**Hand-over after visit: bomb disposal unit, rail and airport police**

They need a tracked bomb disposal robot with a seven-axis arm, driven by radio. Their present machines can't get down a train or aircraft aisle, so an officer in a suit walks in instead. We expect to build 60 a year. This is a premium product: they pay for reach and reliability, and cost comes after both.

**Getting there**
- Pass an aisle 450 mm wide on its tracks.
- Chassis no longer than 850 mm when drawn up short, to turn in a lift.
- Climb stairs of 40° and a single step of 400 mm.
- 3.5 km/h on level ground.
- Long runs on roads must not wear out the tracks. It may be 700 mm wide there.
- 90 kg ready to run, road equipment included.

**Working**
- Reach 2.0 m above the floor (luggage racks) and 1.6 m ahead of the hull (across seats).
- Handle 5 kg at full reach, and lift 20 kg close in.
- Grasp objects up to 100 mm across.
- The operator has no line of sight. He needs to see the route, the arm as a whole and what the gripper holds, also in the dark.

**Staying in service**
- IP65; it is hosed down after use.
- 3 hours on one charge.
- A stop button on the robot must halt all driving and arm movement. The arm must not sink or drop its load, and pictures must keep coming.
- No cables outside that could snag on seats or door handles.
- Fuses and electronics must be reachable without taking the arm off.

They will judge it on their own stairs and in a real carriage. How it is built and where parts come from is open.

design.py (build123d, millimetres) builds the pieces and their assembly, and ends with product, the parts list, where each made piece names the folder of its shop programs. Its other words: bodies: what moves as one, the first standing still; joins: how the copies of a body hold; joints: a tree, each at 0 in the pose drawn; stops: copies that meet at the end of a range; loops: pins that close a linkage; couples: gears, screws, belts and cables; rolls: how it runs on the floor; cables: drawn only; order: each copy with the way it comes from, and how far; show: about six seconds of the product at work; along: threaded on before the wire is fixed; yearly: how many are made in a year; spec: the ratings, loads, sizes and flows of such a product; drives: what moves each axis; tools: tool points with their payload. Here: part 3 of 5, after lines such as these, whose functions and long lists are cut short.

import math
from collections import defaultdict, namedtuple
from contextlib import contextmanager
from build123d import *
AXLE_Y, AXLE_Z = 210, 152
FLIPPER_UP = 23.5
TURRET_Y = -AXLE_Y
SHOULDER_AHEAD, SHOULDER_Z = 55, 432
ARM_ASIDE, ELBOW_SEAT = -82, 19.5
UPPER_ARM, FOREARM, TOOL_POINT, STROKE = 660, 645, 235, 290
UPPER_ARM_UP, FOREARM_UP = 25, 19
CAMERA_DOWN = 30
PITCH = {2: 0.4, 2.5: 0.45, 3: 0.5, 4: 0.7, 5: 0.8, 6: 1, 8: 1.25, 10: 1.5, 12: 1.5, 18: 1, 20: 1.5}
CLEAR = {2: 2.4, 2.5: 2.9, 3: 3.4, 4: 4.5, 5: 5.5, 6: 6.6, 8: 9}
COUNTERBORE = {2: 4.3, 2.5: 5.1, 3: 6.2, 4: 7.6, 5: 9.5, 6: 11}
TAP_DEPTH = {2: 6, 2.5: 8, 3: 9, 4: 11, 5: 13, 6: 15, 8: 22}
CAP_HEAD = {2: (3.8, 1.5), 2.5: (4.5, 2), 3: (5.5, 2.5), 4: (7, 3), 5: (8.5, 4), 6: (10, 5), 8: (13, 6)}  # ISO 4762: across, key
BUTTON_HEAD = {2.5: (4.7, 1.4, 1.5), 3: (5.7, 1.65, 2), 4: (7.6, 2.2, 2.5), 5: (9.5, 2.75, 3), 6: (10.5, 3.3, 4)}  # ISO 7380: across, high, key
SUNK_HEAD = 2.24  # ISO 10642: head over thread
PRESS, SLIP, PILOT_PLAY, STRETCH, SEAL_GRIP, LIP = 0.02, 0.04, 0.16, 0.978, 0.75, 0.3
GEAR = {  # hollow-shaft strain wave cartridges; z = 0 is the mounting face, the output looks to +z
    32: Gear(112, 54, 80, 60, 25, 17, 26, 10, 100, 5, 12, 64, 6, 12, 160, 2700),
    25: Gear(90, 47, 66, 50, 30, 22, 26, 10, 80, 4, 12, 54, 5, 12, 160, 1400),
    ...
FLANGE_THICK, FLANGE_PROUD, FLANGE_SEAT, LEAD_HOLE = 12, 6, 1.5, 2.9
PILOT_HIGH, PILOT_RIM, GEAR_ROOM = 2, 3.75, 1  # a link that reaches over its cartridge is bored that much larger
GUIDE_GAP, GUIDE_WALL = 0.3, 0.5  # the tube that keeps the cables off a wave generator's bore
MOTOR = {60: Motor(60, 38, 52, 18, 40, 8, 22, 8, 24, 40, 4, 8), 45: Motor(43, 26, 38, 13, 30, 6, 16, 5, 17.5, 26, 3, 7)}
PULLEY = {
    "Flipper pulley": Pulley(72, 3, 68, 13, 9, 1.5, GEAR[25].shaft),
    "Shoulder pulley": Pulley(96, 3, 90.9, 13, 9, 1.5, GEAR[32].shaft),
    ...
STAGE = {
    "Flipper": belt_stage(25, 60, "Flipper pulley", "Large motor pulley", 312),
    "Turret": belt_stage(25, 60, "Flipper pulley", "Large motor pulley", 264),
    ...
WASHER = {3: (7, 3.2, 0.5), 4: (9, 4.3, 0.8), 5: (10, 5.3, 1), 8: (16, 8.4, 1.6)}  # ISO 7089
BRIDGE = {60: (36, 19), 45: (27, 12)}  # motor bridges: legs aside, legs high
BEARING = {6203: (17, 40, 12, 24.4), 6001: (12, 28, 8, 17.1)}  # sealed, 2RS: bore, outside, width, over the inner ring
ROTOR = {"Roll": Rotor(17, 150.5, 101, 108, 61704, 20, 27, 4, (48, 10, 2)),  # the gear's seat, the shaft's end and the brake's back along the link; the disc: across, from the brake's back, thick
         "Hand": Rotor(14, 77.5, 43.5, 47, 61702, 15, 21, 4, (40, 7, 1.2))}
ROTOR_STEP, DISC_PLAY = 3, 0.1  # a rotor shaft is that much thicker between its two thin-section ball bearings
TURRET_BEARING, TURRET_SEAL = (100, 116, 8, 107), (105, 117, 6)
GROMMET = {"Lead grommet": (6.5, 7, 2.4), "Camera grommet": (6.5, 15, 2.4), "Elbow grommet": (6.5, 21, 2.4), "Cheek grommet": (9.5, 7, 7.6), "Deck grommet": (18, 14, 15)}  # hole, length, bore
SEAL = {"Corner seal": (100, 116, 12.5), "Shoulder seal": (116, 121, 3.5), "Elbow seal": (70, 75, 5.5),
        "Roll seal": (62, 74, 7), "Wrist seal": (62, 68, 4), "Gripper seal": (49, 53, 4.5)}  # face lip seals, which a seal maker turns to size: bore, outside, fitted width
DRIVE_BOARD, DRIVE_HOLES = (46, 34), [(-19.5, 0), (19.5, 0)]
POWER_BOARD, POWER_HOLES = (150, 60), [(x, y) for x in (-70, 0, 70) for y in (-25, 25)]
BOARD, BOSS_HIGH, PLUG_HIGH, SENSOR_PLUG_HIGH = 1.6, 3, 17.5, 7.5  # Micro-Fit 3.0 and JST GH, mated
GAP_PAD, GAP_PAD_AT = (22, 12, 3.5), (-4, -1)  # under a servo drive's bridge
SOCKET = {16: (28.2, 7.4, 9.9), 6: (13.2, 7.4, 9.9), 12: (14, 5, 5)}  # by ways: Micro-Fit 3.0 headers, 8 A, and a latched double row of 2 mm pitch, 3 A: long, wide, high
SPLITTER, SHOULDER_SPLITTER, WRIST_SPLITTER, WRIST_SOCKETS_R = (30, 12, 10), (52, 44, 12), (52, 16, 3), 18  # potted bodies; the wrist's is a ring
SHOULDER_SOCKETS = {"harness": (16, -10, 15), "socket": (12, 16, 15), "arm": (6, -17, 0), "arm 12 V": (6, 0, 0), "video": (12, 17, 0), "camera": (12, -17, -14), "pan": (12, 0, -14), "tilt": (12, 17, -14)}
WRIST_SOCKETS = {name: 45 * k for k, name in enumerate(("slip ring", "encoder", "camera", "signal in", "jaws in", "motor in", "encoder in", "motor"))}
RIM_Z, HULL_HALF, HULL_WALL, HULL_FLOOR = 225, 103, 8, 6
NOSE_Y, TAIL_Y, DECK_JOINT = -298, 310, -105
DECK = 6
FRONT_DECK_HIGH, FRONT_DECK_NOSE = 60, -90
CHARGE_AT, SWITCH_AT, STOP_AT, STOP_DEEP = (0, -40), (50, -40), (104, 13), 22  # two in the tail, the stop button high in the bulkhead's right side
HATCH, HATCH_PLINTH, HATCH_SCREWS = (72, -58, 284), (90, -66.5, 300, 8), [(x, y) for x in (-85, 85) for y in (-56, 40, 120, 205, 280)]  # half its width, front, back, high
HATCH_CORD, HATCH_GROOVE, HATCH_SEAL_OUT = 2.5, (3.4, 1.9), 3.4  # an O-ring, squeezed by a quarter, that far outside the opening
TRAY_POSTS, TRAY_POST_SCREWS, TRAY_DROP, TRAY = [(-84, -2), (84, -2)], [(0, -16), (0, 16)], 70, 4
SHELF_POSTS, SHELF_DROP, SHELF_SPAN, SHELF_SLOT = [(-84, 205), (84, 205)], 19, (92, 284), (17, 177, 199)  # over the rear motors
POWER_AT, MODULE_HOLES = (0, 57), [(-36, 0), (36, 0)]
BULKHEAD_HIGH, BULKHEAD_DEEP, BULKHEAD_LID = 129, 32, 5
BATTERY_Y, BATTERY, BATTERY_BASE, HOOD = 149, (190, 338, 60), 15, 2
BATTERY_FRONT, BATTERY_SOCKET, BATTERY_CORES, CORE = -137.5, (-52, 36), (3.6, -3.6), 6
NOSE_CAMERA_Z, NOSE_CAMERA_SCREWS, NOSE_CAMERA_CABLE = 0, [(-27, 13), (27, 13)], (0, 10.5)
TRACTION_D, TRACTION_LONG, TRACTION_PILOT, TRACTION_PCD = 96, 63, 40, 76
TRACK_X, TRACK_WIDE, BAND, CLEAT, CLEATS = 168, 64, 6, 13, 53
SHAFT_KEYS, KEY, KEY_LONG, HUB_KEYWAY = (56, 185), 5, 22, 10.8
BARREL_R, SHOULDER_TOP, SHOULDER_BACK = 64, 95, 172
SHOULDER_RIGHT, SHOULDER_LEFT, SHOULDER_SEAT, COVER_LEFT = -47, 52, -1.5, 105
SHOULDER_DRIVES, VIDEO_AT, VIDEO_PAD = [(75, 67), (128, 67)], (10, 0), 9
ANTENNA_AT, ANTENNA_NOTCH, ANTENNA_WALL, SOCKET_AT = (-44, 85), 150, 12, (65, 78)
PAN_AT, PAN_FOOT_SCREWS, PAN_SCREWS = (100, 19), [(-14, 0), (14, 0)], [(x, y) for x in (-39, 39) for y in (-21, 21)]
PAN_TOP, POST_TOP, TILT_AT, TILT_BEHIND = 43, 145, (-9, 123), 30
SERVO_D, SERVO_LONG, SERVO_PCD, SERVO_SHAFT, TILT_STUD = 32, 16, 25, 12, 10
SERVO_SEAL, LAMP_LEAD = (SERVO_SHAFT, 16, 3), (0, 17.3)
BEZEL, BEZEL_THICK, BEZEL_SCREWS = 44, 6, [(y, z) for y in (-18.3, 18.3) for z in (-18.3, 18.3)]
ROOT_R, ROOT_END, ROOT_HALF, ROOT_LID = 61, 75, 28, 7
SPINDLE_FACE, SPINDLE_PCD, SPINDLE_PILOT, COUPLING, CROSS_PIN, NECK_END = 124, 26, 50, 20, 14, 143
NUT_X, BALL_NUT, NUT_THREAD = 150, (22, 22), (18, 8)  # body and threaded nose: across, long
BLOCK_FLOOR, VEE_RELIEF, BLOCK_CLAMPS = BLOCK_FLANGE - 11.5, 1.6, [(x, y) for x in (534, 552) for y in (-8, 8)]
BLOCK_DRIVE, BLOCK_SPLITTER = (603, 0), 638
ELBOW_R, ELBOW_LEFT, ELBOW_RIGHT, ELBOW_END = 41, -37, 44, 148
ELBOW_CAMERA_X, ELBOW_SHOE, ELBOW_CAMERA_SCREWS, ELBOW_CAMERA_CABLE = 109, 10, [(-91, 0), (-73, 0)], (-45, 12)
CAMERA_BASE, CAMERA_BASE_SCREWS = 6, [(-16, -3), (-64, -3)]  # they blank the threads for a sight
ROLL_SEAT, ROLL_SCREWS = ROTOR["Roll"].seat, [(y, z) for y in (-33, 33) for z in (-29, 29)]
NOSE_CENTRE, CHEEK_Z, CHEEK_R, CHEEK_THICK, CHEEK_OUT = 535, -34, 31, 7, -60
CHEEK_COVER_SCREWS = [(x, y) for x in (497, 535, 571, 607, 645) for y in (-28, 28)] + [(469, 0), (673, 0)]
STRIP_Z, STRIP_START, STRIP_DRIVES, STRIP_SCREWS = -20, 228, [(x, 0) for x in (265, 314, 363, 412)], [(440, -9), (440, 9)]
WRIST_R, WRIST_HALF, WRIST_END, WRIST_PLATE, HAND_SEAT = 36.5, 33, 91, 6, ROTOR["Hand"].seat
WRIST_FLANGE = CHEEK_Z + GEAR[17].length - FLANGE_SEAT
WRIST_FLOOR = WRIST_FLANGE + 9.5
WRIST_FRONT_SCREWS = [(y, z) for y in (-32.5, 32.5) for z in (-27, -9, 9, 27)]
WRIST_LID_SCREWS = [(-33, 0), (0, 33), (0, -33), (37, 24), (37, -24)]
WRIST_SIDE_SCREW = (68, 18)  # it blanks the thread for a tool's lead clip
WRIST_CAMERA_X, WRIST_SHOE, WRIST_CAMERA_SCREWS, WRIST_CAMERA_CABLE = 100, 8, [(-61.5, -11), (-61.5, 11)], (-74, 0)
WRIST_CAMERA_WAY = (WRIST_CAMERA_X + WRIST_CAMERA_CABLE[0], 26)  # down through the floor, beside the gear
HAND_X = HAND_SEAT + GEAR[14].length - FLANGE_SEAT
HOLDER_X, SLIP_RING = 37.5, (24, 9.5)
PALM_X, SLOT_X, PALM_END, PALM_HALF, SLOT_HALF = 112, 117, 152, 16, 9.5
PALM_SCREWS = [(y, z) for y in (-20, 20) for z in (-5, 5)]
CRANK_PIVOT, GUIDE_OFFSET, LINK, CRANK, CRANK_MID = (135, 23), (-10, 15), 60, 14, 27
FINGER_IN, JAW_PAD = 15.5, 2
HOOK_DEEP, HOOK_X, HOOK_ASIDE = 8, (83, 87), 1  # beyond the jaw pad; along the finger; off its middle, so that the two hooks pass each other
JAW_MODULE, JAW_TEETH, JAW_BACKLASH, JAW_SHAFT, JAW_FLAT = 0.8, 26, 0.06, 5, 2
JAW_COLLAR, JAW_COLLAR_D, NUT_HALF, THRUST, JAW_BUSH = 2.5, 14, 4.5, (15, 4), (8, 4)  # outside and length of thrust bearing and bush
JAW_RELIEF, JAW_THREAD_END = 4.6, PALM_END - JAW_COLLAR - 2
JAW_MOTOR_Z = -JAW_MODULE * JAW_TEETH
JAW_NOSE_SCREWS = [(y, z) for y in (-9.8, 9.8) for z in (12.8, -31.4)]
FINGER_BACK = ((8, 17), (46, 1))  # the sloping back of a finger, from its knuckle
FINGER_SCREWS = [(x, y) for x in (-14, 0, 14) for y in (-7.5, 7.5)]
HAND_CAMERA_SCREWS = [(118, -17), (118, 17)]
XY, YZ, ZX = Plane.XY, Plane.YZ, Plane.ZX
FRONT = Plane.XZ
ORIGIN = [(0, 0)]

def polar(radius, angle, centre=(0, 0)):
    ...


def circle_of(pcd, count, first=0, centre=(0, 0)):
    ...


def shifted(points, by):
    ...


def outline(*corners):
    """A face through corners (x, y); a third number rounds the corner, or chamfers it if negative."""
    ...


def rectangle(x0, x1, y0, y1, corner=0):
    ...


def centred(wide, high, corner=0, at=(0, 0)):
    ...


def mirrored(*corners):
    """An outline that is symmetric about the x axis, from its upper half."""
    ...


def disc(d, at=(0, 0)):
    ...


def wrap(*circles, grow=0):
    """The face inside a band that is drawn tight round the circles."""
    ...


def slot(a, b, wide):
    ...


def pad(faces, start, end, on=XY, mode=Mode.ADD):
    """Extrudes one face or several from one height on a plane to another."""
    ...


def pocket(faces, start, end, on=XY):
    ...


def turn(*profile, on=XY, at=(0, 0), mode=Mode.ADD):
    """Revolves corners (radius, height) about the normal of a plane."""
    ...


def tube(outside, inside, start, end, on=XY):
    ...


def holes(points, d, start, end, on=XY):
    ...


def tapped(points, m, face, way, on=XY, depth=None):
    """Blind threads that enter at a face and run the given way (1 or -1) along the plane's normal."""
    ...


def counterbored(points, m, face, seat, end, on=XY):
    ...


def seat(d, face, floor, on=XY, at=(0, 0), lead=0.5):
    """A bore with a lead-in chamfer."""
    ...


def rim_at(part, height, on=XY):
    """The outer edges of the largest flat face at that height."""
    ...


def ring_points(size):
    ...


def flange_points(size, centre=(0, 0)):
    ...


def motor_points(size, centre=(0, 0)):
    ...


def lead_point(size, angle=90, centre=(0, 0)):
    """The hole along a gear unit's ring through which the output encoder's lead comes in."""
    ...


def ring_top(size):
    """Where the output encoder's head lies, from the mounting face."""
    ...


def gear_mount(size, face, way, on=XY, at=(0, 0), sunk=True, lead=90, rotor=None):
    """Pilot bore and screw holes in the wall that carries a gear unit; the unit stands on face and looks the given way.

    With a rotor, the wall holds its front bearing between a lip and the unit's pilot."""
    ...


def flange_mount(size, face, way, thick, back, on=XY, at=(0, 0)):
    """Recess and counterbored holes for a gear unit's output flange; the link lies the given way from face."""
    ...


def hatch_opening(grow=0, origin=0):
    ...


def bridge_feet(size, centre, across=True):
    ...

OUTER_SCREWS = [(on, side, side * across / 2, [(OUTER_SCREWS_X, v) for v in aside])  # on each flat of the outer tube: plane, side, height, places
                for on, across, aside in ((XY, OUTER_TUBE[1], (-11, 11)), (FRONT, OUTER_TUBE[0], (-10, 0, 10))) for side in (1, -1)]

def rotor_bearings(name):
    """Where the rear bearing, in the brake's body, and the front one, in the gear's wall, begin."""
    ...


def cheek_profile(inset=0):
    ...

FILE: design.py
def make_cheek_cover():
    deep = CHEEK_OUT - CHEEK_Z + CHEEK_THICK
    with BuildPart() as cover:
        pad(cheek_profile(), deep, 0)
        chamfer(rim_at(cover, deep), 1)
        pocket(cheek_profile(6), deep + 2, 0)
        counterbored(CHEEK_COVER_SCREWS, 2, deep, deep + 3, 0)
    return cover.part


# ================================================================ wrist
def make_wrist_housing():
    with BuildPart() as housing:
        pad(mirrored((-WRIST_R, WRIST_R, WRIST_R), (WRIST_END, WRIST_R)), -WRIST_HALF, WRIST_HALF)
        holes(ORIGIN, GEAR[17].d + GEAR_ROOM, -WRIST_HALF, WRIST_FLANGE)
        seat(SEAL["Wrist seal"][1] + 0.4, -WRIST_HALF, CHEEK_Z + SEAL["Wrist seal"][2])
        pocket(mirrored((-29.5, 29.5, 29.5), (33, 29.5, 7.5)), WRIST_FLOOR, WRIST_HALF)
        flange_mount(17, WRIST_FLANGE, 1, 4, WRIST_FLOOR)
        holes(ORIGIN, 14, WRIST_FLANGE, WRIST_FLOOR)
        tapped(WRIST_LID_SCREWS, 2.5, WRIST_HALF, -1)
        tapped([WRIST_SIDE_SCREW], 3, -WRIST_HALF, 1, depth=7.5)
        seat(58 + SLIP, WRIST_END, HOLDER_X - 2.5, YZ)
        pocket(slot((0, 0), (0, 15), SLIP_RING[0] + 2), HOLDER_X, WRIST_SPLITTER[0] / 2, YZ)
        tapped(WRIST_FRONT_SCREWS, 2.5, WRIST_END, -1, YZ)
        holes([(WRIST_CAMERA_X + x, z) for x, z in WRIST_CAMERA_SCREWS], 3, -WRIST_R, -25, FRONT)
        holes([(WRIST_CAMERA_WAY[0], 0)], 6.5, -WRIST_R, 3 - WRIST_CAMERA_WAY[1], FRONT)
        holes([WRIST_CAMERA_WAY], 6.2, WRIST_FLOOR, 0)
    return housing.part


def make_wrist_lid():
    with BuildPart() as lid:
        pad(mirrored((-WRIST_R, WRIST_R, WRIST_R), (42, WRIST_R, 4)), 0, 2)
        holes(WRIST_LID_SCREWS, CLEAR[2.5], 0, 2)
    return lid.part


def make_wrist_front():
    """Seat of the gripper roll's gear unit, motor and brake. z is the hand's x."""
    gear, front = GEAR[14], WRIST_END + WRIST_PLATE
    back = HAND_SEAT - gear.wall
    with BuildPart() as plate:
        turn((25.01, HOLDER_X, -0.5), (29, HOLDER_X, -1), (29, WRIST_END), (50, WRIST_END), (50, front), (gear.d / 2 + 0.8, front, -0.5), (gear.d / 2 + 0.8, HAND_SEAT),
             (0, HAND_SEAT), (0, back), (24.5, back), (24.5, back - 3), (25.01, back - 3))
        pad(centred(2 * WRIST_R, 2 * WRIST_HALF, 1), 30, 100, mode=Mode.INTERSECT)
        gear_mount(14, HAND_SEAT, 1, sunk=False, rotor=ROTOR["Hand"])
        pocket(slot((0, 30), (0, back - 3.3), 6.5), -23, -30, FRONT)
        counterbored(WRIST_FRONT_SCREWS, 2.5, front, front - 2.7, WRIST_END)
    return plate.part


def make_slip_ring_holder():
    with BuildPart() as holder:
        turn((SLIP_RING[0] / 2 + 0.03, 0), (24.99, 0), (24.99, 4, -0.5), (SLIP_RING[0] / 2 + 0.03, 4))
        holes([(0, 19.5)], 7, 0, 4)
    return holder.part


# ================================================================ gripper; x along the hand, y to the left, z up
def make_gripper_neck():
    """z is the hand's x."""
    with BuildPart() as neck:
        turn((5, HAND_X), (27.5, HAND_X, -0.5), (27.5, PALM_X, -0.5), (5, PALM_X))
        flange_mount(14, HAND_X, 1, 5, PALM_X)
        pocket(slot((0, -18), (0, 19), 8), HAND_X + 4, PALM_X)
        tapped(PALM_SCREWS, 3, PALM_X, -1, depth=8)
    return neck.part


GUIDE_PIVOT = shifted([CRANK_PIVOT], GUIDE_OFFSET)[0]
PIVOTS = [(x, s * y) for x, y in (CRANK_PIVOT, GUIDE_PIVOT) for s in (1, -1)]


def make_gripper_body():
    with BuildPart() as body:
        pad(mirrored((PALM_X, 28), (120, 46, 4), (129, 46, 4), (PALM_END, 21)), -PALM_HALF, PALM_HALF)
        pad(centred(27, 24, -2, (0, -23)), PALM_X, PALM_END, YZ)
        pocket(centred(120, 2 * SLOT_HALF), SLOT_X, PALM_END, YZ)
        holes(PIVOTS, 4 - PRESS, -PALM_HALF, PALM_HALF)
        holes(PALM_SCREWS, CLEAR[3], PALM_X, SLOT_X, YZ)
        holes(ORIGIN, 4 + 0.03, PALM_X, SLOT_X, YZ)
        holes([(0, JAW_MOTOR_Z)], 19.5, PALM_END, PALM_X + 2, YZ)
        holes([(0, -17)], 4.5, PALM_X, PALM_X + 2, YZ)
        tapped(JAW_NOSE_SCREWS, 3, PALM_END, -1, YZ)
        holes(HAND_CAMERA_SCREWS, 2.5, PALM_HALF, SLOT_HALF)
    return body.part


def jaw_nose_profile():
    return rectangle(-13.5, 13.5, -35, PALM_HALF, 3)


def make_gripper_nose():
    """Carries the jaw motor and the lead screw's thrust bearing and bush. z is the hand's x."""
    with BuildPart() as nose:
        pad(jaw_nose_profile(), PALM_END, PALM_END + 8)
        seat(THRUST[0] + 0.2, PALM_END, PALM_END + THRUST[1])
        holes(ORIGIN, JAW_BUSH[0] - PRESS, PALM_END + THRUST[1], PALM_END + 8)
        holes([(0, JAW_MOTOR_Z)], 8.1, PALM_END, PALM_END + 8)
        counterbored([(y, JAW_MOTOR_Z) for y in (-7.2, 7.2)], 2, PALM_END + 8, PALM_END + 4, PALM_END)
        holes(JAW_NOSE_SCREWS, CLEAR[3], PALM_END, PALM_END + 8)
    return nose.part


def make_gear_cover():
    with BuildPart() as cover:
        pad(jaw_nose_profile(), 0, 8)
        pocket(slot((0, 0), (0, JAW_MOTOR_Z), 23.4), 0, 6.5)
        holes(JAW_NOSE_SCREWS, CLEAR[3], 0, 8)
    return cover.part


def make_jaw_gear():
    """Involute spur gear, 20 degrees"""
    pitch, pressure = JAW_MODULE * JAW_TEETH / 2, math.radians(20)
    base, tip, root = pitch * math.cos(pressure), pitch + JAW_MODULE, pitch - 1.25 * JAW_MODULE
    involute = lambda angle: math.tan(angle) - angle
    half = lambda r: math.degrees((math.pi * JAW_MODULE / 2 - JAW_BACKLASH) / (2 * pitch) + involute(pressure) - involute(math.acos(min(base / r, 1))))
    edges = []
    for k in range(JAW_TEETH):
        mid, following = 360 * k / JAW_TEETH, 360 * (k + 1) / JAW_TEETH
        up, down = ([polar(r, mid + side * half(r)) for r in (base, pitch, tip)] for side in (-1, 1))
        feet = polar(root, mid + half(base) + 0.5), polar(root, following - half(base) - 0.5)
        edges += [Edge.make_three_point_arc(*up), Edge.make_line(up[2], down[2]), Edge.make_three_point_arc(*down[::-1]), Edge.make_line(down[0], feet[0]),
                  Edge.make_line(*feet), Edge.make_line(feet[1], polar(base, following - half(base)))]
    with BuildPart() as gear:
        pad(Face(Wire(edges)), 0, 5)
        pocket(disc(JAW_SHAFT + SLIP) - rectangle(JAW_FLAT + SLIP / 2, 5, -5, 5), 0, 5)
    return gear.part

def make_jaw_screw():
    """M6 x 1, self-locking; the grip's thrust goes from its collar into the needle bearing. z is the hand's x"""
    collar, journal = PALM_END - JAW_COLLAR, (JAW_SHAFT - PRESS) / 2
    with BuildPart() as screw:
        turn((0, PALM_X + 1), (1.99, PALM_X + 1, -0.3), (1.99, SLOT_X + 0.1), (3, SLOT_X + 0.1, -0.6), (3, JAW_THREAD_END), (JAW_RELIEF / 2, JAW_THREAD_END), (JAW_RELIEF / 2, collar),
             (JAW_COLLAR_D / 2, collar), (JAW_COLLAR_D / 2, PALM_END), (journal, PALM_END), (journal, PALM_END + 13.5, -0.3), (0, PALM_END + 13.5))
        pocket(rectangle(JAW_FLAT, 5, -5, 5), PALM_END + 8.5, PALM_END + 13.5)
    return screw.part


def make_jaw_nut():
    """The cranks' pins run in its two slots"""
    with BuildPart() as nut:
        pad(rectangle(-6, 6, -13.5, 13.5), -NUT_HALF, NUT_HALF)
        pad(rectangle(-6, 6, -4.6, 4.6), 0.1 - SLOT_HALF, SLOT_HALF - 0.1)
        pocket([slot((0, s * 8), (0, s * 20), 4.06) for s in (1, -1)], -NUT_HALF, NUT_HALF)
        holes(ORIGIN, 6, -6, 6, YZ)
    return nut.part


CRANK_TIP = polar(CRANK, -90 - CRANK_MID)


def link_bar():
    """A link from its pivot on the body to the tongue in the finger."""
    pad(wrap((0, 0, 5), (LINK, 0, 4.2)), -4, 4)
    pad(wrap((0, 0, 5), (LINK - 24, 0, 4.52)), 0.2 - SLOT_HALF, SLOT_HALF - 0.2)
    holes([(0, 0), (LINK, 0)], 4 + 0.03, -SLOT_HALF, SLOT_HALF)


def make_crank_link():
    """Its short arm is a fork, which holds the pin on both sides of the nut."""
    with BuildPart() as link:
        pad(wrap((0, 0, 5), (*CRANK_TIP, 3.8)), 0.2 - SLOT_HALF, SLOT_HALF - 0.2)
        link_bar()
        fillet([e for e in link.edges().filter_by(Axis.Z) if -8 < e.center().Y < -2 and 0 < e.center().X < 8][:1], 2.2)
        pocket(rectangle(-15, 8, -20, -5.2), -NUT_HALF - 0.15, NUT_HALF + 0.15)
        holes([CRANK_TIP], 4 - PRESS, -SLOT_HALF, SLOT_HALF)
    return link.part


def make_guide_link():
    with BuildPart() as link:
        link_bar()
    return link.part


FINGER_SLOPE = math.degrees(math.atan2(FINGER_BACK[1][1] - FINGER_BACK[0][1], FINGER_BACK[1][0] - FINGER_BACK[0][0]))
FINGER_PLATE = Plane(((FINGER_BACK[0][0] + FINGER_BACK[1][0]) / 2, (FINGER_BACK[0][1] + FINGER_BACK[1][1]) / 2, 0), (*polar(1, FINGER_SLOPE), 0), (*polar(1, FINGER_SLOPE + 90), 0))


def make_finger():
    """The origin is the crank link's pin; the jaw faces -y."""
    face, lip, (gx, gy), (near, far) = JAW_PAD - FINGER_IN, -FINGER_IN - HOOK_DEEP, GUIDE_OFFSET, HOOK_X
    with BuildPart() as finger:
        pad(outline((6, face), (80, face), (78, face + 7, 2), (FINGER_BACK[1][0], face + 8, 3.2), FINGER_BACK[1], FINGER_BACK[0], (gx - 8, gy + 7, 6), (-4, -5.5, 5), (6, -6, 3.2)), -12, 12)
        pad(outline((70, face), (near, face, 2.5), (near, lip, 1), (far, lip, 1), (far, face + 5, 2), (70, face + 5)), HOOK_ASIDE, 12)  # the hook that closes under the load
        pocket(rectangle(-30, 5.5, -20, 30), -4.1, 4.1)
        for side in (1, -1):  # the knuckle steps in from the jaw
            pocket(rectangle(-30, 6, -20, 30), side * 11, side * 12)
        holes([(0, 0), GUIDE_OFFSET], 4 - PRESS, -12, 12)
        tapped(FINGER_SCREWS, 2, 0, -1, FINGER_PLATE)
    return finger.part


def make_finger_plate():
    """Strike plate on which tools are docked."""
    with BuildPart() as plate:
        pad(centred(38, 22, 1.5), 0, 1.5)
        holes(FINGER_SCREWS, CLEAR[2], 0, 1.5)
    return plate.part


def make_jaw_pad():
    with BuildPart() as jaw:
        pad(centred(70, 22, 1), 0, JAW_PAD)
    return jaw.part


def make_hand_camera_housing():
    with BuildPart() as housing:
        pad(mirrored((PALM_X + 0.2, 21, 2), (PALM_X + 24, 21, -4)), PALM_HALF, PALM_HALF + 29)
        chamfer(rim_at(housing, PALM_HALF + 29), 1)
        pocket(rectangle(PALM_X + 2.2, PALM_X + 21, -13, 13, 3.2), PALM_HALF, PALM_HALF + 26)
        holes([(0, PALM_HALF + 14)], 14.1, PALM_X + 21, PALM_X + 24, YZ)
        holes([(0, PALM_HALF + 3.5)], 4.5, PALM_X, PALM_X + 3, YZ)
        counterbored(HAND_CAMERA_SCREWS, 2.5, PALM_HALF + 29, PALM_HALF + 20, PALM_HALF)
    return housing.part


# ================================================================ boards
def make_servo_drive():
    with BuildPart() as board:
        pad(centred(*DRIVE_BOARD), 0, BOARD)
        holes(DRIVE_HOLES, 2.7, 0, BOARD)
    return board.part


def make_power_board():
    with BuildPart() as board:
        pad(centred(*POWER_BOARD), 0, BOARD)
        holes(POWER_HOLES, 2.7, 0, BOARD)
    return board.part


# ================================================================ standard parts
def key_socket(across, top, deep):
    pocket(outline(*circle_of(across / math.cos(math.radians(30)), 6)), top - deep, top)


def shank(m, length):
    return (0, -length), (m / 2, -length, -0.12 * m)


def make_cap_screw(m, length):
    head, key = CAP_HEAD[m]
    with BuildPart() as screw:
        turn(*shank(m, length), (m / 2, 0), (head / 2, 0), (head / 2, m, -0.1 * m), (0, m))
        key_socket(key, m, 0.55 * m)
    return screw.part


def make_button_screw(m, length):
    head, high, key = BUTTON_HEAD[m]
    with BuildPart() as screw:
        turn(*shank(m, length), (m / 2, 0), (head / 2, 0), (head / 2, 0.15 * high), (0.36 * head, 0.75 * high, 0.3 * head), (0.22 * head, high), (0, high))
        key_socket(key, high, 0.65 * high)
    return screw.part


def make_countersunk_screw(m, length):
    head = SUNK_HEAD * m / 2
    with BuildPart() as screw:
        turn(*shank(m, length), (m / 2, m / 2 - head), (head, 0), (0, 0))
        key_socket(0.63 * m, 0, 0.4 * m)
    return screw.part


def make_set_screw(m, length):
    with BuildPart() as screw:
        turn(*shank(m, length), (m / 2, 0), (0, 0))
        key_socket(m / 2, 0, 0.55 * m)
    return screw.part


def make_hexagon_screw(m, length):
    across, high = {5: (8, 3.5)}[m]
    with BuildPart() as screw:
        turn(*shank(m, length), (m / 2, 0), (0, 0))
        pad(outline(*circle_of(across / math.cos(math.radians(30)), 6)), 0, high)
    return screw.part


def make_lock_nut(m):
    across, high, crown = {4: (7, 3.2, 5), 8: (13, 6.8, 9.2)}[m]
    with BuildPart() as nut:
        pad(outline(*circle_of(across / math.cos(math.radians(30)), 6)), 0, high)
        turn((0, high), (0.47 * across, high), (0.4 * across, crown), (0, crown))
        holes(ORIGIN, m, 0, crown)
    return nut.part


def make_thin_nut(m):
    across, high = {8: (13, 4), 10: (16, 5)}[m]
    with BuildPart() as nut:
        pad(outline(*circle_of(across / math.cos(math.radians(30)), 6)), 0, high)
        holes(ORIGIN, m, 0, high)
    return nut.part


def make_dowel(d, length):
    with BuildPart() as pin:
        turn((0, 0), (d / 2, 0, -0.4), (d / 2, length, -0.4), (0, length))
    return pin.part


def make_ring(outside, inside, high):
    """Any bought part that is a plain ring: washers, spacers, springs as fitted, frameless motors."""
    with BuildPart() as ring:
        tube(outside, inside, 0, high)
    return ring.part


def make_inner_ring(size):
    bore, _, wide, over = BEARING[size]
    return make_ring(over, bore, wide)


def make_outer_ring(size):
    _, outside, wide, over = BEARING[size]
    with BuildPart() as ring:
        turn((over / 2 + 0.05, 0.3), (outside / 2 - 2, 0.3), (outside / 2 - 2, 0), (outside / 2, 0, -0.3), (outside / 2, wide, -0.3), (outside / 2 - 2, wide),
             (outside / 2 - 2, wide - 0.3), (over / 2 + 0.05, wide - 0.3))
    return ring.part


def make_parallel_key():
    with BuildPart() as key:
        pad(slot((0, (KEY - KEY_LONG) / 2), (0, (KEY_LONG - KEY) / 2), KEY), 0, KEY, YZ)
    return key.part


def make_seal(name):
    """Its lip is drawn into the face that it runs on."""
    bore, outside, wide = SEAL[name]
    r, lip = max(STRETCH * bore / 2, bore / 2 - SEAL_GRIP), outside / 2
    with BuildPart() as seal:
        turn((r, 0), (lip - 0.5, 0), (lip - 0.5, 0.55 * wide), (r + 0.7 * (lip - r), 0.65 * wide), (lip, wide + LIP), (lip - 0.8, wide + LIP), (r + 0.25 * (lip - r), 0.62 * wide), (r, 0.6 * wide))
    return seal.part


def make_turret_seal():
    bore, outside, wide = TURRET_SEAL
    lip, rim = bore / 2 - LIP, outside / 2 + 0.1
    with BuildPart() as seal:
        turn((rim, 0, -0.4), (rim, wide), (rim - 1.5, wide), (rim - 1.5, 1.5), (lip + 2.5, 1.5), (lip + 1.5, wide - 1), (lip, wide - 1), (lip, wide - 2), (lip + 1.2, 0))
    return seal.part


def make_servo_seal():
    """z = 0 is its back, which lies on the floor of its seat; the lip looks out."""
    bore, outside, wide = SERVO_SEAL
    lip, rim = (bore - LIP) / 2, outside / 2 + 0.05
    with BuildPart() as seal:
        turn((rim, 0, -0.2), (rim, wide), (rim - 0.7, wide), (rim - 0.7, 1), (lip + 1.1, 1), (lip + 0.8, wide - 0.3), (lip, wide - 0.3), (lip, wide - 1), (lip + 0.6, 0))
    return seal.part


def make_gap_pad():
    with BuildPart() as gap_pad:
        pad(centred(*GAP_PAD[:2]), 0, GAP_PAD[2])
    return gap_pad.part


def make_hatch_seal():
    """An O-ring, as it lies in its groove."""
    path = hatch_opening(HATCH_SEAL_OUT).outer_wire()
    with BuildPart() as ring:
        sweep(Plane(path @ 0, z_dir=path % 0) * disc(HATCH_CORD), path)
    return ring.part


# ================================================================ bought drives
def make_gear_ring(size):
    """Circular spline with the outer race of the crossed roller bearing."""
    gear = GEAR[size]
    top, hub, rim = ring_top(size), gear.shaft / 2 + 0.03, gear.pilot / 2 - PILOT_RIM
    with BuildPart() as ring:
        turn((hub, 0.5 - PILOT_HIGH), (rim, 0.5 - PILOT_HIGH), (rim, -PILOT_HIGH), (gear.pilot / 2, -PILOT_HIGH, -0.3), (gear.pilot / 2, 0), (gear.d / 2, 0, -0.5), (gear.d / 2, top, -0.5),
             (gear.flange / 2 + 0.03, top), (gear.flange / 2 + 0.03, 3), (hub, 3))
        tapped(ring_points(size), gear.ring_m, 0, 1)
        holes([lead_point(size)], LEAD_HOLE, 0, top)
    return ring.part


def make_flexspline(size):
    """The flexible cup with the output flange, which is the bearing's inner race."""
    gear = GEAR[size]
    r, bore = gear.flange / 2, gear.bore / 2 + 4
    with BuildPart() as cup:
        turn((bore, gear.length), (r, gear.length, -0.3), (r, 3.1), (r - 1, 3.1), (r - 1, gear.length - FLANGE_THICK), (bore, gear.length - FLANGE_THICK))
        tapped(flange_points(size), gear.out_m, gear.length, -1, depth=11)
    return cup.part


def make_wave_generator(size):
    gear = GEAR[size]
    r, bore = gear.shaft / 2, gear.bore / 2
    with BuildPart() as cam:
        turn((bore, -gear.reach), (r, -gear.reach, -0.3), (r, 3.1), (gear.flange / 2 - 1.1, 3.1), (gear.flange / 2 - 1.1, 11), (bore, 11))
        pocket(rectangle(r - 1, r + 1, -r, r), -gear.reach, -gear.wall)
    return cam.part


def make_encoder_head(size):
    return make_ring(GEAR[size].d - 5, GEAR[size].flange + 2, 1.6)


def make_encoder_ring(size):
    """Centred on the output flange."""
    return make_ring(GEAR[size].d - 5, GEAR[size].flange + 0.1, 2.2)


GUIDES = {"Turret": (25, GEAR[25].reach + 1), "Shoulder": (32, GEAR[32].reach + 1), "Elbow": (20, GEAR[20].reach + 0.5), "Roll": (17, ROLL_SEAT - ROTOR["Roll"].start + 1),
          "Wrist": (17, GEAR[17].reach + 0.3), "Hand": (14, HAND_SEAT - ROTOR["Hand"].start + 0.5)}  # gear, reach behind its mounting face


def make_guide_tube(name):
    """Pressed into the output flange, it lines the fast input shaft from end to end."""
    size, reach = GUIDES[name]
    gear = GEAR[size]
    r, collar, top = gear.bore / 2 - GUIDE_GAP, gear.bore / 2 + 4 + PRESS / 2, gear.length - 1
    with BuildPart() as guide:
        turn((r - GUIDE_WALL, -reach, -0.2), (r, -reach), (r, top - 5), (collar, top - 5, -0.3), (collar, top), (r - GUIDE_WALL, top, 1.5))
    return guide.part


def make_motor_stator(size):
    """z = 0 is the mounting face; the shaft looks to +z."""
    motor = MOTOR[size]
    r, hub, gap = motor.d / 2, motor.shaft / 2 + 0.03, motor.d / 4
    with BuildPart() as stator:
        turn((hub, 2), (motor.pilot / 2, 2, -0.3), (motor.pilot / 2, 0), (r, 0, -1), (r, -motor.length, -1), (hub, -motor.length), (hub, 4 - motor.length),
             (gap, 4 - motor.length), (gap, -6), (hub, -6))
        tapped(motor_points(size), motor.m, 0, -1)
    return stator.part


def make_motor_rotor(size):
    motor = MOTOR[size]
    r, magnets, end = motor.shaft / 2, motor.d / 4 - 0.5, -motor.length - motor.brake - motor.encoder / 2
    with BuildPart() as rotor:
        turn((0, motor.reach), (r, motor.reach, -0.3), (r, -6.1), (magnets, -6.1), (magnets, 4.1 - motor.length), (r, 4.1 - motor.length), (r, end), (0, end))
        pocket(rectangle(r - 0.5, r + 1, -r, r), motor.plate, motor.reach)
    return rotor.part


def make_motor_brake(size):
    motor = MOTOR[size]
    with BuildPart() as brake:
        tube(motor.brake_d, motor.shaft + 0.2, -motor.length - motor.brake, -motor.length)
    return brake.part


def make_motor_encoder(size):
    motor = MOTOR[size]
    face = -motor.length - motor.brake
    with BuildPart() as encoder:
        pad(disc(motor.encoder_d), face - motor.encoder, face)
        holes(ORIGIN, motor.shaft + 0.4, face, face - motor.encoder + 2)
    return encoder.part


def make_pulley(name):
    """Flanged toothed pulley; its bore has the flat of its shaft."""
    pulley = PULLEY[name]
    r, rim, flat = pulley.d / 2, (pulley.width - pulley.belt - 1) / 2, pulley.bore / 2 - (0.98 if pulley.teeth > 16 else 0.48)
    with BuildPart() as wheel:
        pad(disc(pulley.d + 2 * pulley.thick + 1), 0, pulley.width)
        turn((r, rim), (r + 5, rim), (r + 5, pulley.width - rim), (r, pulley.width - rim), mode=Mode.SUBTRACT)
        holes(circle_of(pulley.d - 0.2 * pulley.pitch, pulley.teeth), 0.55 * pulley.pitch, rim, pulley.width - rim)
        holes(ORIGIN, pulley.bore + SLIP, 0, pulley.width)
        pad(rectangle(flat, pulley.bore / 2 + 0.1, -pulley.bore / 2, pulley.bore / 2), 0, pulley.width)
    return wheel.part


def make_belt(name):
    """Its teeth are left out"""
    stage = STAGE[name]
    wheel, pinion = PULLEY[stage.wheel], PULLEY[stage.pinion]
    circles = (0, 0, wheel.d / 2 + 0.02), (stage.centres, 0, pinion.d / 2 + 0.02)
    with BuildPart() as belt:
        pad(wrap(*circles, grow=wheel.thick), -wheel.belt / 2, wheel.belt / 2)
        pocket(wrap(*circles), -wheel.belt / 2, wheel.belt / 2)
    return belt.part


def make_traction_gearmotor():
    r = TRACTION_D / 2
    with BuildPart() as case:
        turn((12.03, 3), (TRACTION_PILOT / 2, 3, -0.5), (TRACTION_PILOT / 2, 0), (r - 3, 0, -1), (r - 3, -12), (r, -12), (r, -46, -1), (32, -46), (32, -TRACTION_LONG, -1),
             (0, -TRACTION_LONG), (0, -32), (12.03, -32), (12.03, -20.1), (20.1, -20.1), (20.1, -11.9), (12.03, -11.9))
        tapped(circle_of(TRACTION_PCD, 4, 45), 4, 0, -1)
    return case.part


def make_traction_output():
    with BuildPart() as hub:
        turn((0, -31.9), (12, -31.9), (12, -20), (20, -20), (20, -12), (12, -12), (12, 5), (7, 5, -0.5), (7, -29), (0, -29))
        pocket(rectangle(0, 9.3, -(KEY + SLIP) / 2, (KEY + SLIP) / 2), -29, 5)
    return hub.part


def make_spindle_gearmotor():
    with BuildPart() as case:
        turn((8.03, 2), (9, 2), (9, 0), (16, 0, -0.5), (16, -84), (14, -84), (14, -98, -1), (0, -98), (0, -8), (8.03, -8))
        tapped(circle_of(SPINDLE_PCD, 4, 45), 3, 0, -1)
    return case.part


def make_spindle_coupling():
    with BuildPart() as hub:
        turn((0, -7.9), (8, -7.9), (8, COUPLING), (4, COUPLING, -0.3), (4, 6), (0, 6))
        holes([(0, CROSS_PIN)], 3 - PRESS, -8, 8, YZ)
    return hub.part


def make_ball_screw():
    """z = 0 is the coupling's end. A cross pin takes its pull and its torque; the collar slides in the push tube, and stops the nut when the telescope is out."""
    end = NUT_X - SPINDLE_FACE - COUPLING + BALL_NUT[1] + NUT_THREAD[1] + STROKE
    with BuildPart() as screw:
        turn((0, -14), (3.99, -14, -0.3), (3.99, 0), (6, 0), (6, end), (8.3, end), (8.3, end + 4, -0.5), (0, end + 4))
        holes([(0, CROSS_PIN - COUPLING)], 3 + PRESS, -4, 4, YZ)
    return screw.part


def make_ball_nut():
    (d, long), (m, nose) = BALL_NUT, NUT_THREAD
    with BuildPart() as nut:
        turn((6.03, 0), (d / 2, 0, -0.5), (d / 2, long), (m / 2, long), (m / 2, long + nose, -0.5), (6.03, long + nose))
        pocket([rectangle(s * (d / 2 - 1.5), s * d, -d, d) for s in (1, -1)], 0, 8)
    return nut.part


def make_jaw_gearmotor():
    with BuildPart() as case:
        turn((2.53, 2), (4, 2), (4, 0), (9.5, 0), (9.5, -36, -0.5), (0, -36), (0, -6), (2.53, -6))
        tapped([(-7.2, 0), (7.2, 0)], 2, 0, -1)
    return case.part


def make_jaw_motor_shaft():
    with BuildPart() as shaft:
        turn((0, -5.9), (2.5, -5.9), (2.5, 13.5, -0.3), (0, 13.5))
        pocket(rectangle(JAW_FLAT, 5, -5, 5), 8.5, 13.5)
    return shaft.part


def make_camera_servo():
    with BuildPart() as case:
        turn((SERVO_SHAFT / 2 + 0.03, 0), (SERVO_D / 2, 0, -0.5), (SERVO_D / 2, -SERVO_LONG, -0.5), (3.5, -SERVO_LONG), (3.5, -10), (SERVO_SHAFT / 2 + 0.03, -10))
        tapped(circle_of(SERVO_PCD, 3), 2.5, 0, -1)
    return case.part


def make_pan_shaft():
    with BuildPart() as shaft:
        turn((3.5, -9.9), (SERVO_SHAFT / 2, -9.9), (SERVO_SHAFT / 2, 18, -0.3), (3.5, 18))
    return shaft.part


def make_tilt_shaft():
    """The camera's housing is clamped against its shoulder by a nut, M10 x 0.75."""
    with BuildPart() as shaft:
        turn((3.5, -9.9), (SERVO_SHAFT / 2, -9.9), (SERVO_SHAFT / 2, 6), (TILT_STUD / 2, 6), (TILT_STUD / 2, 15.5, -0.3), (3.5, 15.5))
    return shaft.part


def make_brake(name, d, long):
    """Spring-applied; its body holds the rotor shaft's rear bearing."""
    rotor = ROTOR[name]
    r, (across, start, thick), floor = rotor.outside / 2, rotor.disc, rotor.wide + 0.5
    with BuildPart() as brake:
        turn((r, 0), (d / 2 - PRESS, 0), (d / 2 - PRESS, long), (r - 1, long), (r - 1, floor), (r, floor))
        holes(ORIGIN, across + 1, start - 0.2, start + thick + 0.2)
    return brake.part


def make_brake_disc(name):
    rotor = ROTOR[name]
    with BuildPart() as plate:
        pad(disc(rotor.disc[0]), 0, rotor.disc[2])
        pocket(disc(rotor.bore + ROTOR_STEP + DISC_PLAY) & centred(rotor.bore + 3 * DISC_PLAY, rotor.disc[0]), 0, rotor.disc[2])
    return plate.part


def make_rotor_bearing(name, outer):
    rotor = ROTOR[name]
    race = rotor.bore + ROTOR_STEP + 0.3
    return make_ring(rotor.outside - PRESS, race + 0.1, rotor.wide) if outer else make_ring(race, rotor.bore, rotor.wide)


# ================================================================ bought electrics
def make_module(wide, deep, high):
    """A cased electronic module on a base plate with two ears"""
    with BuildPart() as module:
        pad(centred(80, deep, 3), 0, 3)
        pad(centred(wide, deep, 2), 3, high)
        holes(MODULE_HOLES, CLEAR[3], 0, 3)
    return module.part


def make_cable_bush():
    """Seals the battery's two cores into its base."""
    end = HATCH_PLINTH[3] - BATTERY_BASE - 1
    with BuildPart() as bush:
        turn((0, end), (9.5, end, -0.5), (9.5, 0), (11, 0), (11, 1.5), (0, 1.5))
        holes([(x, 0) for x in BATTERY_CORES], CORE + 0.1, end, 1.5)
    return bush.part


def make_grommet(name):
    """z = 0 is the face that it is pushed into."""
    hole, length, bore = GROMMET[name]
    with BuildPart() as grommet:
        turn((bore / 2, -length), (hole / 2 + 0.25, -length, -0.4), (hole / 2 + 0.25, 0), (bore / 2, 0))
    return grommet.part


def header(ways, at, face, angle=0):
    """A keyed socket that stands on a face."""
    long, wide, high = SOCKET[ways]
    place = Location((*at, 0), angle)
    pad(place * centred(long, wide), face, face + high)
    pocket(place * centred(long - 1.6, wide - 1.6), face + 1, face + high)


def make_splitter():
    """The harness of the link before plugs into its one socket; the leads that go on are potted in as tails"""
    with BuildPart() as splitter:
        pad(centred(*SPLITTER[:2], 1.5), 0, SPLITTER[2])
        header(16, (0, 0), SPLITTER[2])
    return splitter.part


def make_shoulder_splitter():
    """Its sockets look to the open side of the housing"""
    with BuildPart() as splitter:
        pad(centred(*SHOULDER_SPLITTER[:2], 1.5), 0, SHOULDER_SPLITTER[2])
        for ways, *at in SHOULDER_SOCKETS.values():
            header(ways, at, SHOULDER_SPLITTER[2])
    return splitter.part


def make_wrist_splitter():
    """The leads come up through its middle; the flange's screws pass between its sockets"""
    outside, inside, thick = WRIST_SPLITTER
    with BuildPart() as splitter:
        tube(outside, inside, 0, thick)
        holes(flange_points(17), COUNTERBORE[4], 0, thick)
        for angle in WRIST_SOCKETS.values():
            header(12, polar(WRIST_SOCKETS_R, angle), thick, angle)
    return splitter.part


def make_battery_pack():
    """With a grip recess in its top"""
    top = BATTERY[2] - HOOD + 2.8
    with BuildPart() as pack:
        pad(centred(159, 285, 8, (0, 5)), 0, top)
        pocket(centred(40, 90, 8), top - 8, top)
        pocket(centred(26, 14, 2, BATTERY_SOCKET), -BATTERY_FRONT, -BATTERY_FRONT - 10, FRONT)
    return pack.part


def make_battery_plug():
    """Angled; z = 0 lies on the pack's front, and the cores leave it sideways, long enough to let it be drawn"""
    with BuildPart() as plug:
        pad(centred(30, 18, 2), 0, 22)
        pad(centred(26 + PRESS, 14 + PRESS, 2), -10, 0)
    return plug.part


def make_camera_module():
    """Board camera behind its lens barrel; z = 0 lies on the back of the bezel."""
    with BuildPart() as camera:
        pad(centred(32, 32, 6), -14, 0)
        turn((0, 0), (14, 0), (14, 11, -0.8), (11, 11), (9, 8), (0, 8))
    return camera.part


def make_small_camera_module(barrel, reach):
    with BuildPart() as camera:
        pad(centred(barrel + 5, barrel + 5, 3), -6, 0)
        turn((0, 0), (barrel / 2, 0), (barrel / 2, reach, -0.8), (barrel / 2 - 2.5, reach), (barrel / 2 - 3.5, reach - 2), (0, reach - 2))
    return camera.part


def make_lens(d):
    with BuildPart() as lens:
        turn((0, 0), (d / 2, 0), (d / 2, 0.6), (d / 4, 1.6, d / 2), (0, 1.6))
    return lens.part


def make_lens_hood():
    with BuildPart() as hood:
        turn((7.02, 0), (11, 0), (11, 11), (10, 11), (10, 18, -0.5), (7.02, 18, -0.5))
    return hood.part


def make_led_ring():
    with BuildPart() as ring:
        tube(40, 28.4, 0, 2)
        pad([disc(3.6, at) for at in circle_of(34.4, 18)], 2, 4)
    return ring.part


def make_panel_part(m, deep, *head):
    """A lamp, button, vent or socket that screws into a wall; z = 0 is the wall's face."""
    with BuildPart() as part:
        turn((0, -deep), (m / 2, -deep, -0.5), (m / 2, 0), *head, (0, head[-1][1]))
    return part.part


def make_headlamp():
    return make_panel_part(20, 14, (13, 0), (13, 7, -1), (10, 7), (10, 5))


def make_stop_button():
    return make_panel_part(20, STOP_DEEP, (14, 0), (14, 5), (8, 5), (8, 14), (18, 14, 1), (18, 24, 6))


def make_main_switch():
    return make_panel_part(20, 30, (13, 0), (13, 3, -1), (8, 3), (8, 2))


def make_charging_socket():
    """With its cap on."""
    return make_panel_part(20, 24, (13, 0), (13, 3), (11, 3), (11, 12, -1))


def make_vent():
    return make_panel_part(12, 8, (8.5, 0), (8.5, 5, 2))


def make_socket():
    return make_panel_part(8, 8, (6, 0), (6, 2, -0.5), (3.5, 2), (3.5, 0.5))


def make_whip_antenna():
    return make_panel_part(8, 12, (8, 0), (8, 14, 2), (4.5, 18), (4.5, 110), (2.2, 116), (2, 372), (3.5, 374), (3.5, 388, 2))


MAST_BEHIND, MAST_NECK = 46, 220


def make_antenna_mast():
    """Angle base, hinge clamp and gooseneck; its stud points to -x."""
    coils = [p for z in range(84, MAST_NECK - 6, 8) for p in ((5.5, z), (6.6, z + 2), (6.6, z + 5), (5.5, z + 7))]
    with BuildPart() as mast:
        pad(disc(8), -ANTENNA_WALL, 0, YZ)
        pad(disc(13), 0, MAST_BEHIND, YZ)
        turn((0, -8), (8, -8, -1), (8, 10, -1), (4.5, 10), (4.5, 36), (8.5, 36, -1), (8.5, 56, -1), (5.5, 56), *coils, (5.5, MAST_NECK), (0, MAST_NECK), at=(MAST_BEHIND, 0))
    return mast.part


def make_antenna_radome():
    with BuildPart() as radome:
        turn((0, MAST_NECK), (9, MAST_NECK, -1), (9, 370, 7), (0, 370), at=(MAST_BEHIND, 0))
    return radome.part


# ================================================================ putting it together
PLACES, BODIES, GROUPS, OPEN = defaultdict(list), defaultdict(list, hull=[]), [], [[]]
JOINS, JOINTS, COUPLES, DRIVES, LOOPS, STOPS, WHEEL_LIST = [], [], [], [], [], [], []
X, Y, Z = Vector(1, 0, 0), Vector(0, 1, 0), Vector(0, 0, 1)
FLIP, ALONG_X = Rot(180, 0, 0), Location(YZ)
LENGTHS = (4, 5, 6, 8, 10, 12, 14, 16, 18, 20, 22, 25, 30, 35, 40)


def frame(origin, x, z):
    return Location(Plane(origin, x, z))


def point(at, *local):
    return [round(v, 3) for v in (at * Pos(*local)).position]


def toward(at, way):
    return [round(v, 6) for v in (at * Pos(way)).position - at.position]


def up(z, angle=0):
    return Location((0, 0, z), angle)


def copy(piece, at, body):
    PLACES[piece].append(at)
    BODIES[body].append(name := f"{piece}-{len(PLACES[piece])}")
    return name


def step(copies, at, way=Z, travel=100):
    OPEN[-1].append({"put": list(copies), "from": toward(at, way), "travel": travel})
    return copies


def put(piece, at, body, way=Z, travel=100, join=None):
    """One copy, which comes the given way in its own frame; join is (the other copy, how)."""
    name, = step([copy(piece, at, body)], at, way, travel)
    if join:
        JOINS.append([name, *join])
    return name


def thread_on(piece, at, body):
    OPEN[-1].append({"put": [name := copy(piece, at, body)], "in_place": "threaded"})
    return name


@contextmanager
def aside(name, at, way=Z, travel=200, path=None):
    """What is put inside this block is built on the bench, and then comes as one."""
    OPEN.append([])
    yield
    GROUPS.append({"group": name, "steps": OPEN.pop()})
    OPEN[-1].append({"put": ["@" + name], **({"path": [toward(at, move) for move in path]} if path else {"from": toward(at, way), "travel": travel})})


def screws(m, at, points, head, grip, body, way=1, on=XY, kind="Cap", most=None, travel=None):
    """Screws whose heads bear at that height of a plane and lie on the side way; the longest that the thread takes."""
    most = most or min(TAP_DEPTH[m] - 3 * PITCH[m] - 0.3, 2.2 * m)
    length = max(n for n in LENGTHS if n <= grip + most + 1e-6)
    places = [at * Location(on) * Pos(*p, head) * (FLIP if way < 0 else Location()) for p in points]
    return step([copy(f"{kind} screw M{m}x{length}", place, body) for place in places], places[0], Z, travel or length + 4)


def hinge(name, on, at, limits=None, moves=None, **more):
    JOINTS.append({"name": name, "type": "hinge", "on": on, "moves": moves or name, "at": point(at, 0, 0, 0), "axis": toward(at, Z), **({"range": list(limits)} if limits else {}), **more})


def drive(joint, motor, rated, peak, speed, brake=True):
    """rated: the lesser of what the motor holds for good through its belt (95%) and gear (70%), and the gear's mean torque; peak: the least that driver, gear and screws allow."""
    DRIVES.append({"joint": joint, "by": motor[:2], "rated": rated, "peak": peak, "speed": speed, "brake": brake})


def washers(m, at, points, face, body, way=1):
    places = [at * Pos(*p, face) * (FLIP if way < 0 else Location()) for p in points]
    step([copy(f"Washer M{m}", place, body) for place in places], places[0], Z, 10)


def bearing(size, at, fixed, moving, way=Z, travel=30):
    return step([copy(f"Bearing {size} outer ring", at, fixed), copy(f"Bearing {size} inner ring", at, moving)], at, way, travel)


def gear_parts(size, joint, mount, link, fixed, moves, lead, guide):
    """A strain wave unit with its output encoder and, in the arm, its guide tube."""
    gear = GEAR[size]
    ring, cup, cam = step([copy(f"Gear ring {size}", mount * up(0, lead - 90), fixed), copy(f"Flexspline {size}", link, moves), copy(f"Wave generator {size}", mount, joint + " input")], mount)
    put(f"Encoder head {size}", mount * up(ring_top(size)), fixed, Z, 20, (ring, "glue"))
    put(f"Encoder ring {size}", link * up(gear.length - FLANGE_SEAT - 2.2), moves, Z, 20, (cup, "glue"))
    if guide:
        put(guide + " guide tube", link, moves, Z, gear.length + GUIDES[guide][1] + 5, (cup, "press"))
    hinge(joint + " input", fixed, mount)
    COUPLES.append({"follows": joint + " input", "drive": joint, "ratio": -gear.ratio, "between": [cam, cup], "unit": True})
    return ring, cup, cam


def gear_unit(size, joint, mount, link, fixed, sunk=True, moves=None, lead=90, guide=None):
    """A strain wave unit on its wall. mount and link both stand on its mounting face."""
    gear, parts = GEAR[size], gear_parts(size, joint, mount, link, fixed, moves or joint, lead, guide)
    grip = gear.wall - gear.ring_m * sunk
    screws(gear.ring_m, mount, ring_points(size), -grip, grip, fixed, -1)
    return parts


def flange_screws(size, link, thick, body):
    gear = GEAR[size]
    screws(gear.out_m, link, flange_points(size), gear.length + thick, thick, body, most=min(9, 2.2 * gear.out_m))


def belt_plane(stage):
    return -GEAR[stage.gear].wall - (3 if stage.motor == 60 else 1.5) - PULLEY[stage.wheel].width / 2


def gear_pulley(name, joint, mount, cam):
    stage = STAGE[name]
    return put(stage.wheel, mount * up(belt_plane(stage) - PULLEY[stage.wheel].width / 2), joint + " input", -Z, 30, (cam, "glue"))


def motor(name, joint, face, fixed, tag):
    """A servo motor with its pulley, screwed to the plate in front of its face."""
    stage = STAGE[name]
    size, spec = stage.motor, MOTOR[stage.motor]
    with aside(tag + " motor", face, -Z, 80):
        parts = step([copy(f"Motor stator {size}", face, fixed), copy(f"Motor rotor {size}", face, joint + " motor"),
                      copy(f"Motor brake {size}", face, fixed), copy(f"Motor encoder {size}", face, fixed)], face)
        parts.append(put(stage.pinion, face * up(spec.reach - PULLEY[stage.pinion].width), joint + " motor", Z, 30, (parts[1], "glue")))
    screws(spec.m, face, motor_points(size), spec.plate - spec.m, spec.plate - spec.m, fixed)
    hinge(joint + " motor", fixed, face)
    return parts


def motor_face(name, mount):
    stage = STAGE[name]
    return mount * Pos(stage.centres, 0, belt_plane(stage) + PULLEY[stage.wheel].width / 2 - MOTOR[stage.motor].reach)


def belt(name, mount, fixed):
    return thread_on(name + " belt", mount * up(belt_plane(STAGE[name])), fixed)


def belt_couple(joint, wheel, pinion, strap):
    COUPLES.append({"follows": joint + " motor", "drive": joint + " input", "between": [pinion, wheel], "belt": strap})


def bridged_motor(name, joint, mount, fixed, wheel):
    size = STAGE[name].motor
    face, grip = motor_face(name, mount), MOTOR[size].plate + BRIDGE[size][1]
    with aside(joint + " bridge", face, -Z, 120):
        put("Large motor bridge" if size == 60 else "Small motor bridge", face, fixed)
        parts = motor(name, joint, face, fixed, joint)
    m, feet = MOTOR[size].m, bridge_feet(size, (0, 0))
    washers(m, face, feet, 0, fixed, -1)
    screws(m, face, feet, -WASHER[m][2], grip + WASHER[m][2], fixed, -1)
    belt_couple(joint, wheel, parts[-1], belt(name, mount, fixed))
    return parts


def servo_drive(at, body, sink):
    put("Gap pad", at * Pos(*GAP_PAD_AT, -BOSS_HIGH), body, join=(sink, "glue"))
    put("Servo drive", at, body)
    screws(2.5, at, DRIVE_HOLES, BOARD, BOARD, body)


def rotor_bearing(name, at, fixed, moving, housing, way):
    """Its outer ring is bonded in the housing; the inner one is returned, to be bonded on the shaft."""
    outer, inner = step([copy(name + " bearing outer ring", at, fixed), copy(name + " bearing inner ring", at, moving)], at, way, 20)
    JOINS.append([outer, housing, "glue"])
    return inner


def roll_drive(name, joint, along, link, fixed, housing, lead, stack):
    """Gear, frameless motor, brake and the rotor's shaft and bearings, all on one axis in their housing; stack is where the motor begins."""
    spec, moving, (rear, front) = ROTOR[name], joint + " input", rotor_bearings(name)
    rings = [rotor_bearing(name, along * up(front), fixed, moving, housing, Z)]
    ring, _, cam = gear_unit(spec.gear, joint, along * up(spec.seat), link, fixed, False, lead=lead, guide=name)
    with aside(name.lower() + " rotor", along, -Z, 60):
        shaft = put(name + " rotor shaft", along, moving)
        rotor = put(name + " motor rotor", along * up(stack), moving, -Z, 40, (shaft, "glue"))
    stator = put(name + " motor stator", along * up(stack), fixed, -Z, 40, (housing, "glue"))
    brake, _ = step([copy(name + " brake", along * up(spec.brake), fixed), copy(name + " brake disc", along * up(spec.brake + spec.disc[1]), moving)], along, -Z, 30)
    rings.append(rotor_bearing(name, along * up(rear), fixed, moving, brake, -Z))
    JOINS.extend([[brake, housing, "glue"], *([part, shaft, "glue"] for part in (cam, *rings))])
    return ring, shaft, brake, [stator, rotor]


def module(piece, at, body, most=4):
    put(piece, at, body)
    screws(3, at, MODULE_HOLES, 3, 3, body, most=most)

def camera_front(at, body, tag):
    """Bezel, camera, lens and lamp on the front of a housing that looks along x."""
    face = at * ALONG_X
    with aside(tag + " bezel", face, Z, 40):
        bezel = put("Camera bezel", face, body)
        camera = put("Camera module", face, body, -Z, 30, (bezel, "glue"))
        put("Camera lens", face * up(8), body, Z, 20, (camera, "glue"))
        put("LED ring", face * up(3), body, Z, 20, (bezel, "glue"))
    screws(2.5, face, BEZEL_SCREWS, 3.4, 3.4, body)


# ---------------------------------------------------------------- frames
RIM = up(RIM_Z)
DECK_TOP = up(RIM_Z + DECK)
TURRET = Pos(0, TURRET_Y, RIM_Z)
PEDESTAL = TURRET * up(FRONT_DECK_HIGH)
SHOULDER = frame((0, TURRET_Y - SHOULDER_AHEAD, SHOULDER_Z), Y, X)
UPPER = SHOULDER * up(ARM_ASIDE, UPPER_ARM_UP)
FORE = SHOULDER * up(0, UPPER_ARM_UP) * Pos(UPPER_ARM, 0) * up(0, -UPPER_ARM_UP - FOREARM_UP) * Rot(0, 180, 0)
WRIST = FORE * Pos(FOREARM, 0) * up(0, -FOREARM_UP)
HAND = WRIST * Rot(-90, 0, 0)
PAN = SHOULDER * frame((PAN_AT[0], SHOULDER_TOP, PAN_AT[1]), -X, Y)
TILT = PAN * Pos(TILT_AT[0], 1 + BEZEL / 2, TILT_AT[1]) * Rot(0, CAMERA_DOWN, 0) * Pos(TILT_BEHIND, 0)
TRAY_AT, SHELF_AT = up(RIM_Z - TRAY_DROP - TRAY), up(RIM_Z - SHELF_DROP - TRAY)
BULKHEAD = frame((0, DECK_JOINT + BULKHEAD_DEEP, RIM_Z + DECK), X, -Y)
BATTERY_AT = DECK_TOP * Pos(0, BATTERY_Y)
BATTERY_PLUG = BATTERY_AT * frame((BATTERY_SOCKET[0], BATTERY_FRONT, BATTERY_BASE - 3 + BATTERY_SOCKET[1]), X, -Y)
NOSE_CAMERA = TURRET * frame((0, FRONT_DECK_NOSE, NOSE_CAMERA_Z), X, -Y)
ELBOW_CAMERA = FORE * Pos(ELBOW_CAMERA_X, ELBOW_R + ELBOW_SHOE + CAMERA_BASE + BEZEL / 2) * Rot(-90, 0, 0)
WRIST_CAMERA = HAND * Pos(WRIST_CAMERA_X, 0, WRIST_R + WRIST_SHOE + BEZEL / 2)
STRIP = FORE * up(STRIP_Z)
VIDEO = SHOULDER * Pos(*VIDEO_AT, COVER_LEFT - VIDEO_PAD) * FLIP
BLOCK_BOARD = UPPER * Pos(*BLOCK_DRIVE, BLOCK_FLOOR - BOSS_HIGH) * FLIP
SPLITTERS = {"root": UPPER * frame((-42.5, 0, ROOT_HALF - 9.5), Y, -Z), "block": UPPER * frame((BLOCK_SPLITTER, -25, -11), Z, -X),
             "elbow": FORE * frame((16, -28.2, 0), X, -Z), "forearm": STRIP * Pos(STRIP_START + SPLITTER[1] / 2, 0) * up(TRAY, 90)}
ANTENNA = SHOULDER * frame((ANTENNA_NOTCH, *ANTENNA_AT), X, Y)
CORNERS = {f"{end} {hand}": (side, way) for end, way in (("front", -1), ("rear", 1)) for hand, side in (("left", 1), ("right", -1))}


def corner_frames(side, way):
    """On the axle in the middle of the hull, z outward: x toward the hull's middle, and x along the flipper; and the flipper's own plane, y up."""
    along = Vector(0, *polar(1, FLIPPER_UP)) + Y * (way - 1) * math.cos(math.radians(FLIPPER_UP))
    centre = Vector(0, way * AXLE_Y, AXLE_Z)
    return frame(centre, -way * Y, side * X), frame(centre, along, side * X), frame(centre + X * side * TRACK_X, along, way * X)
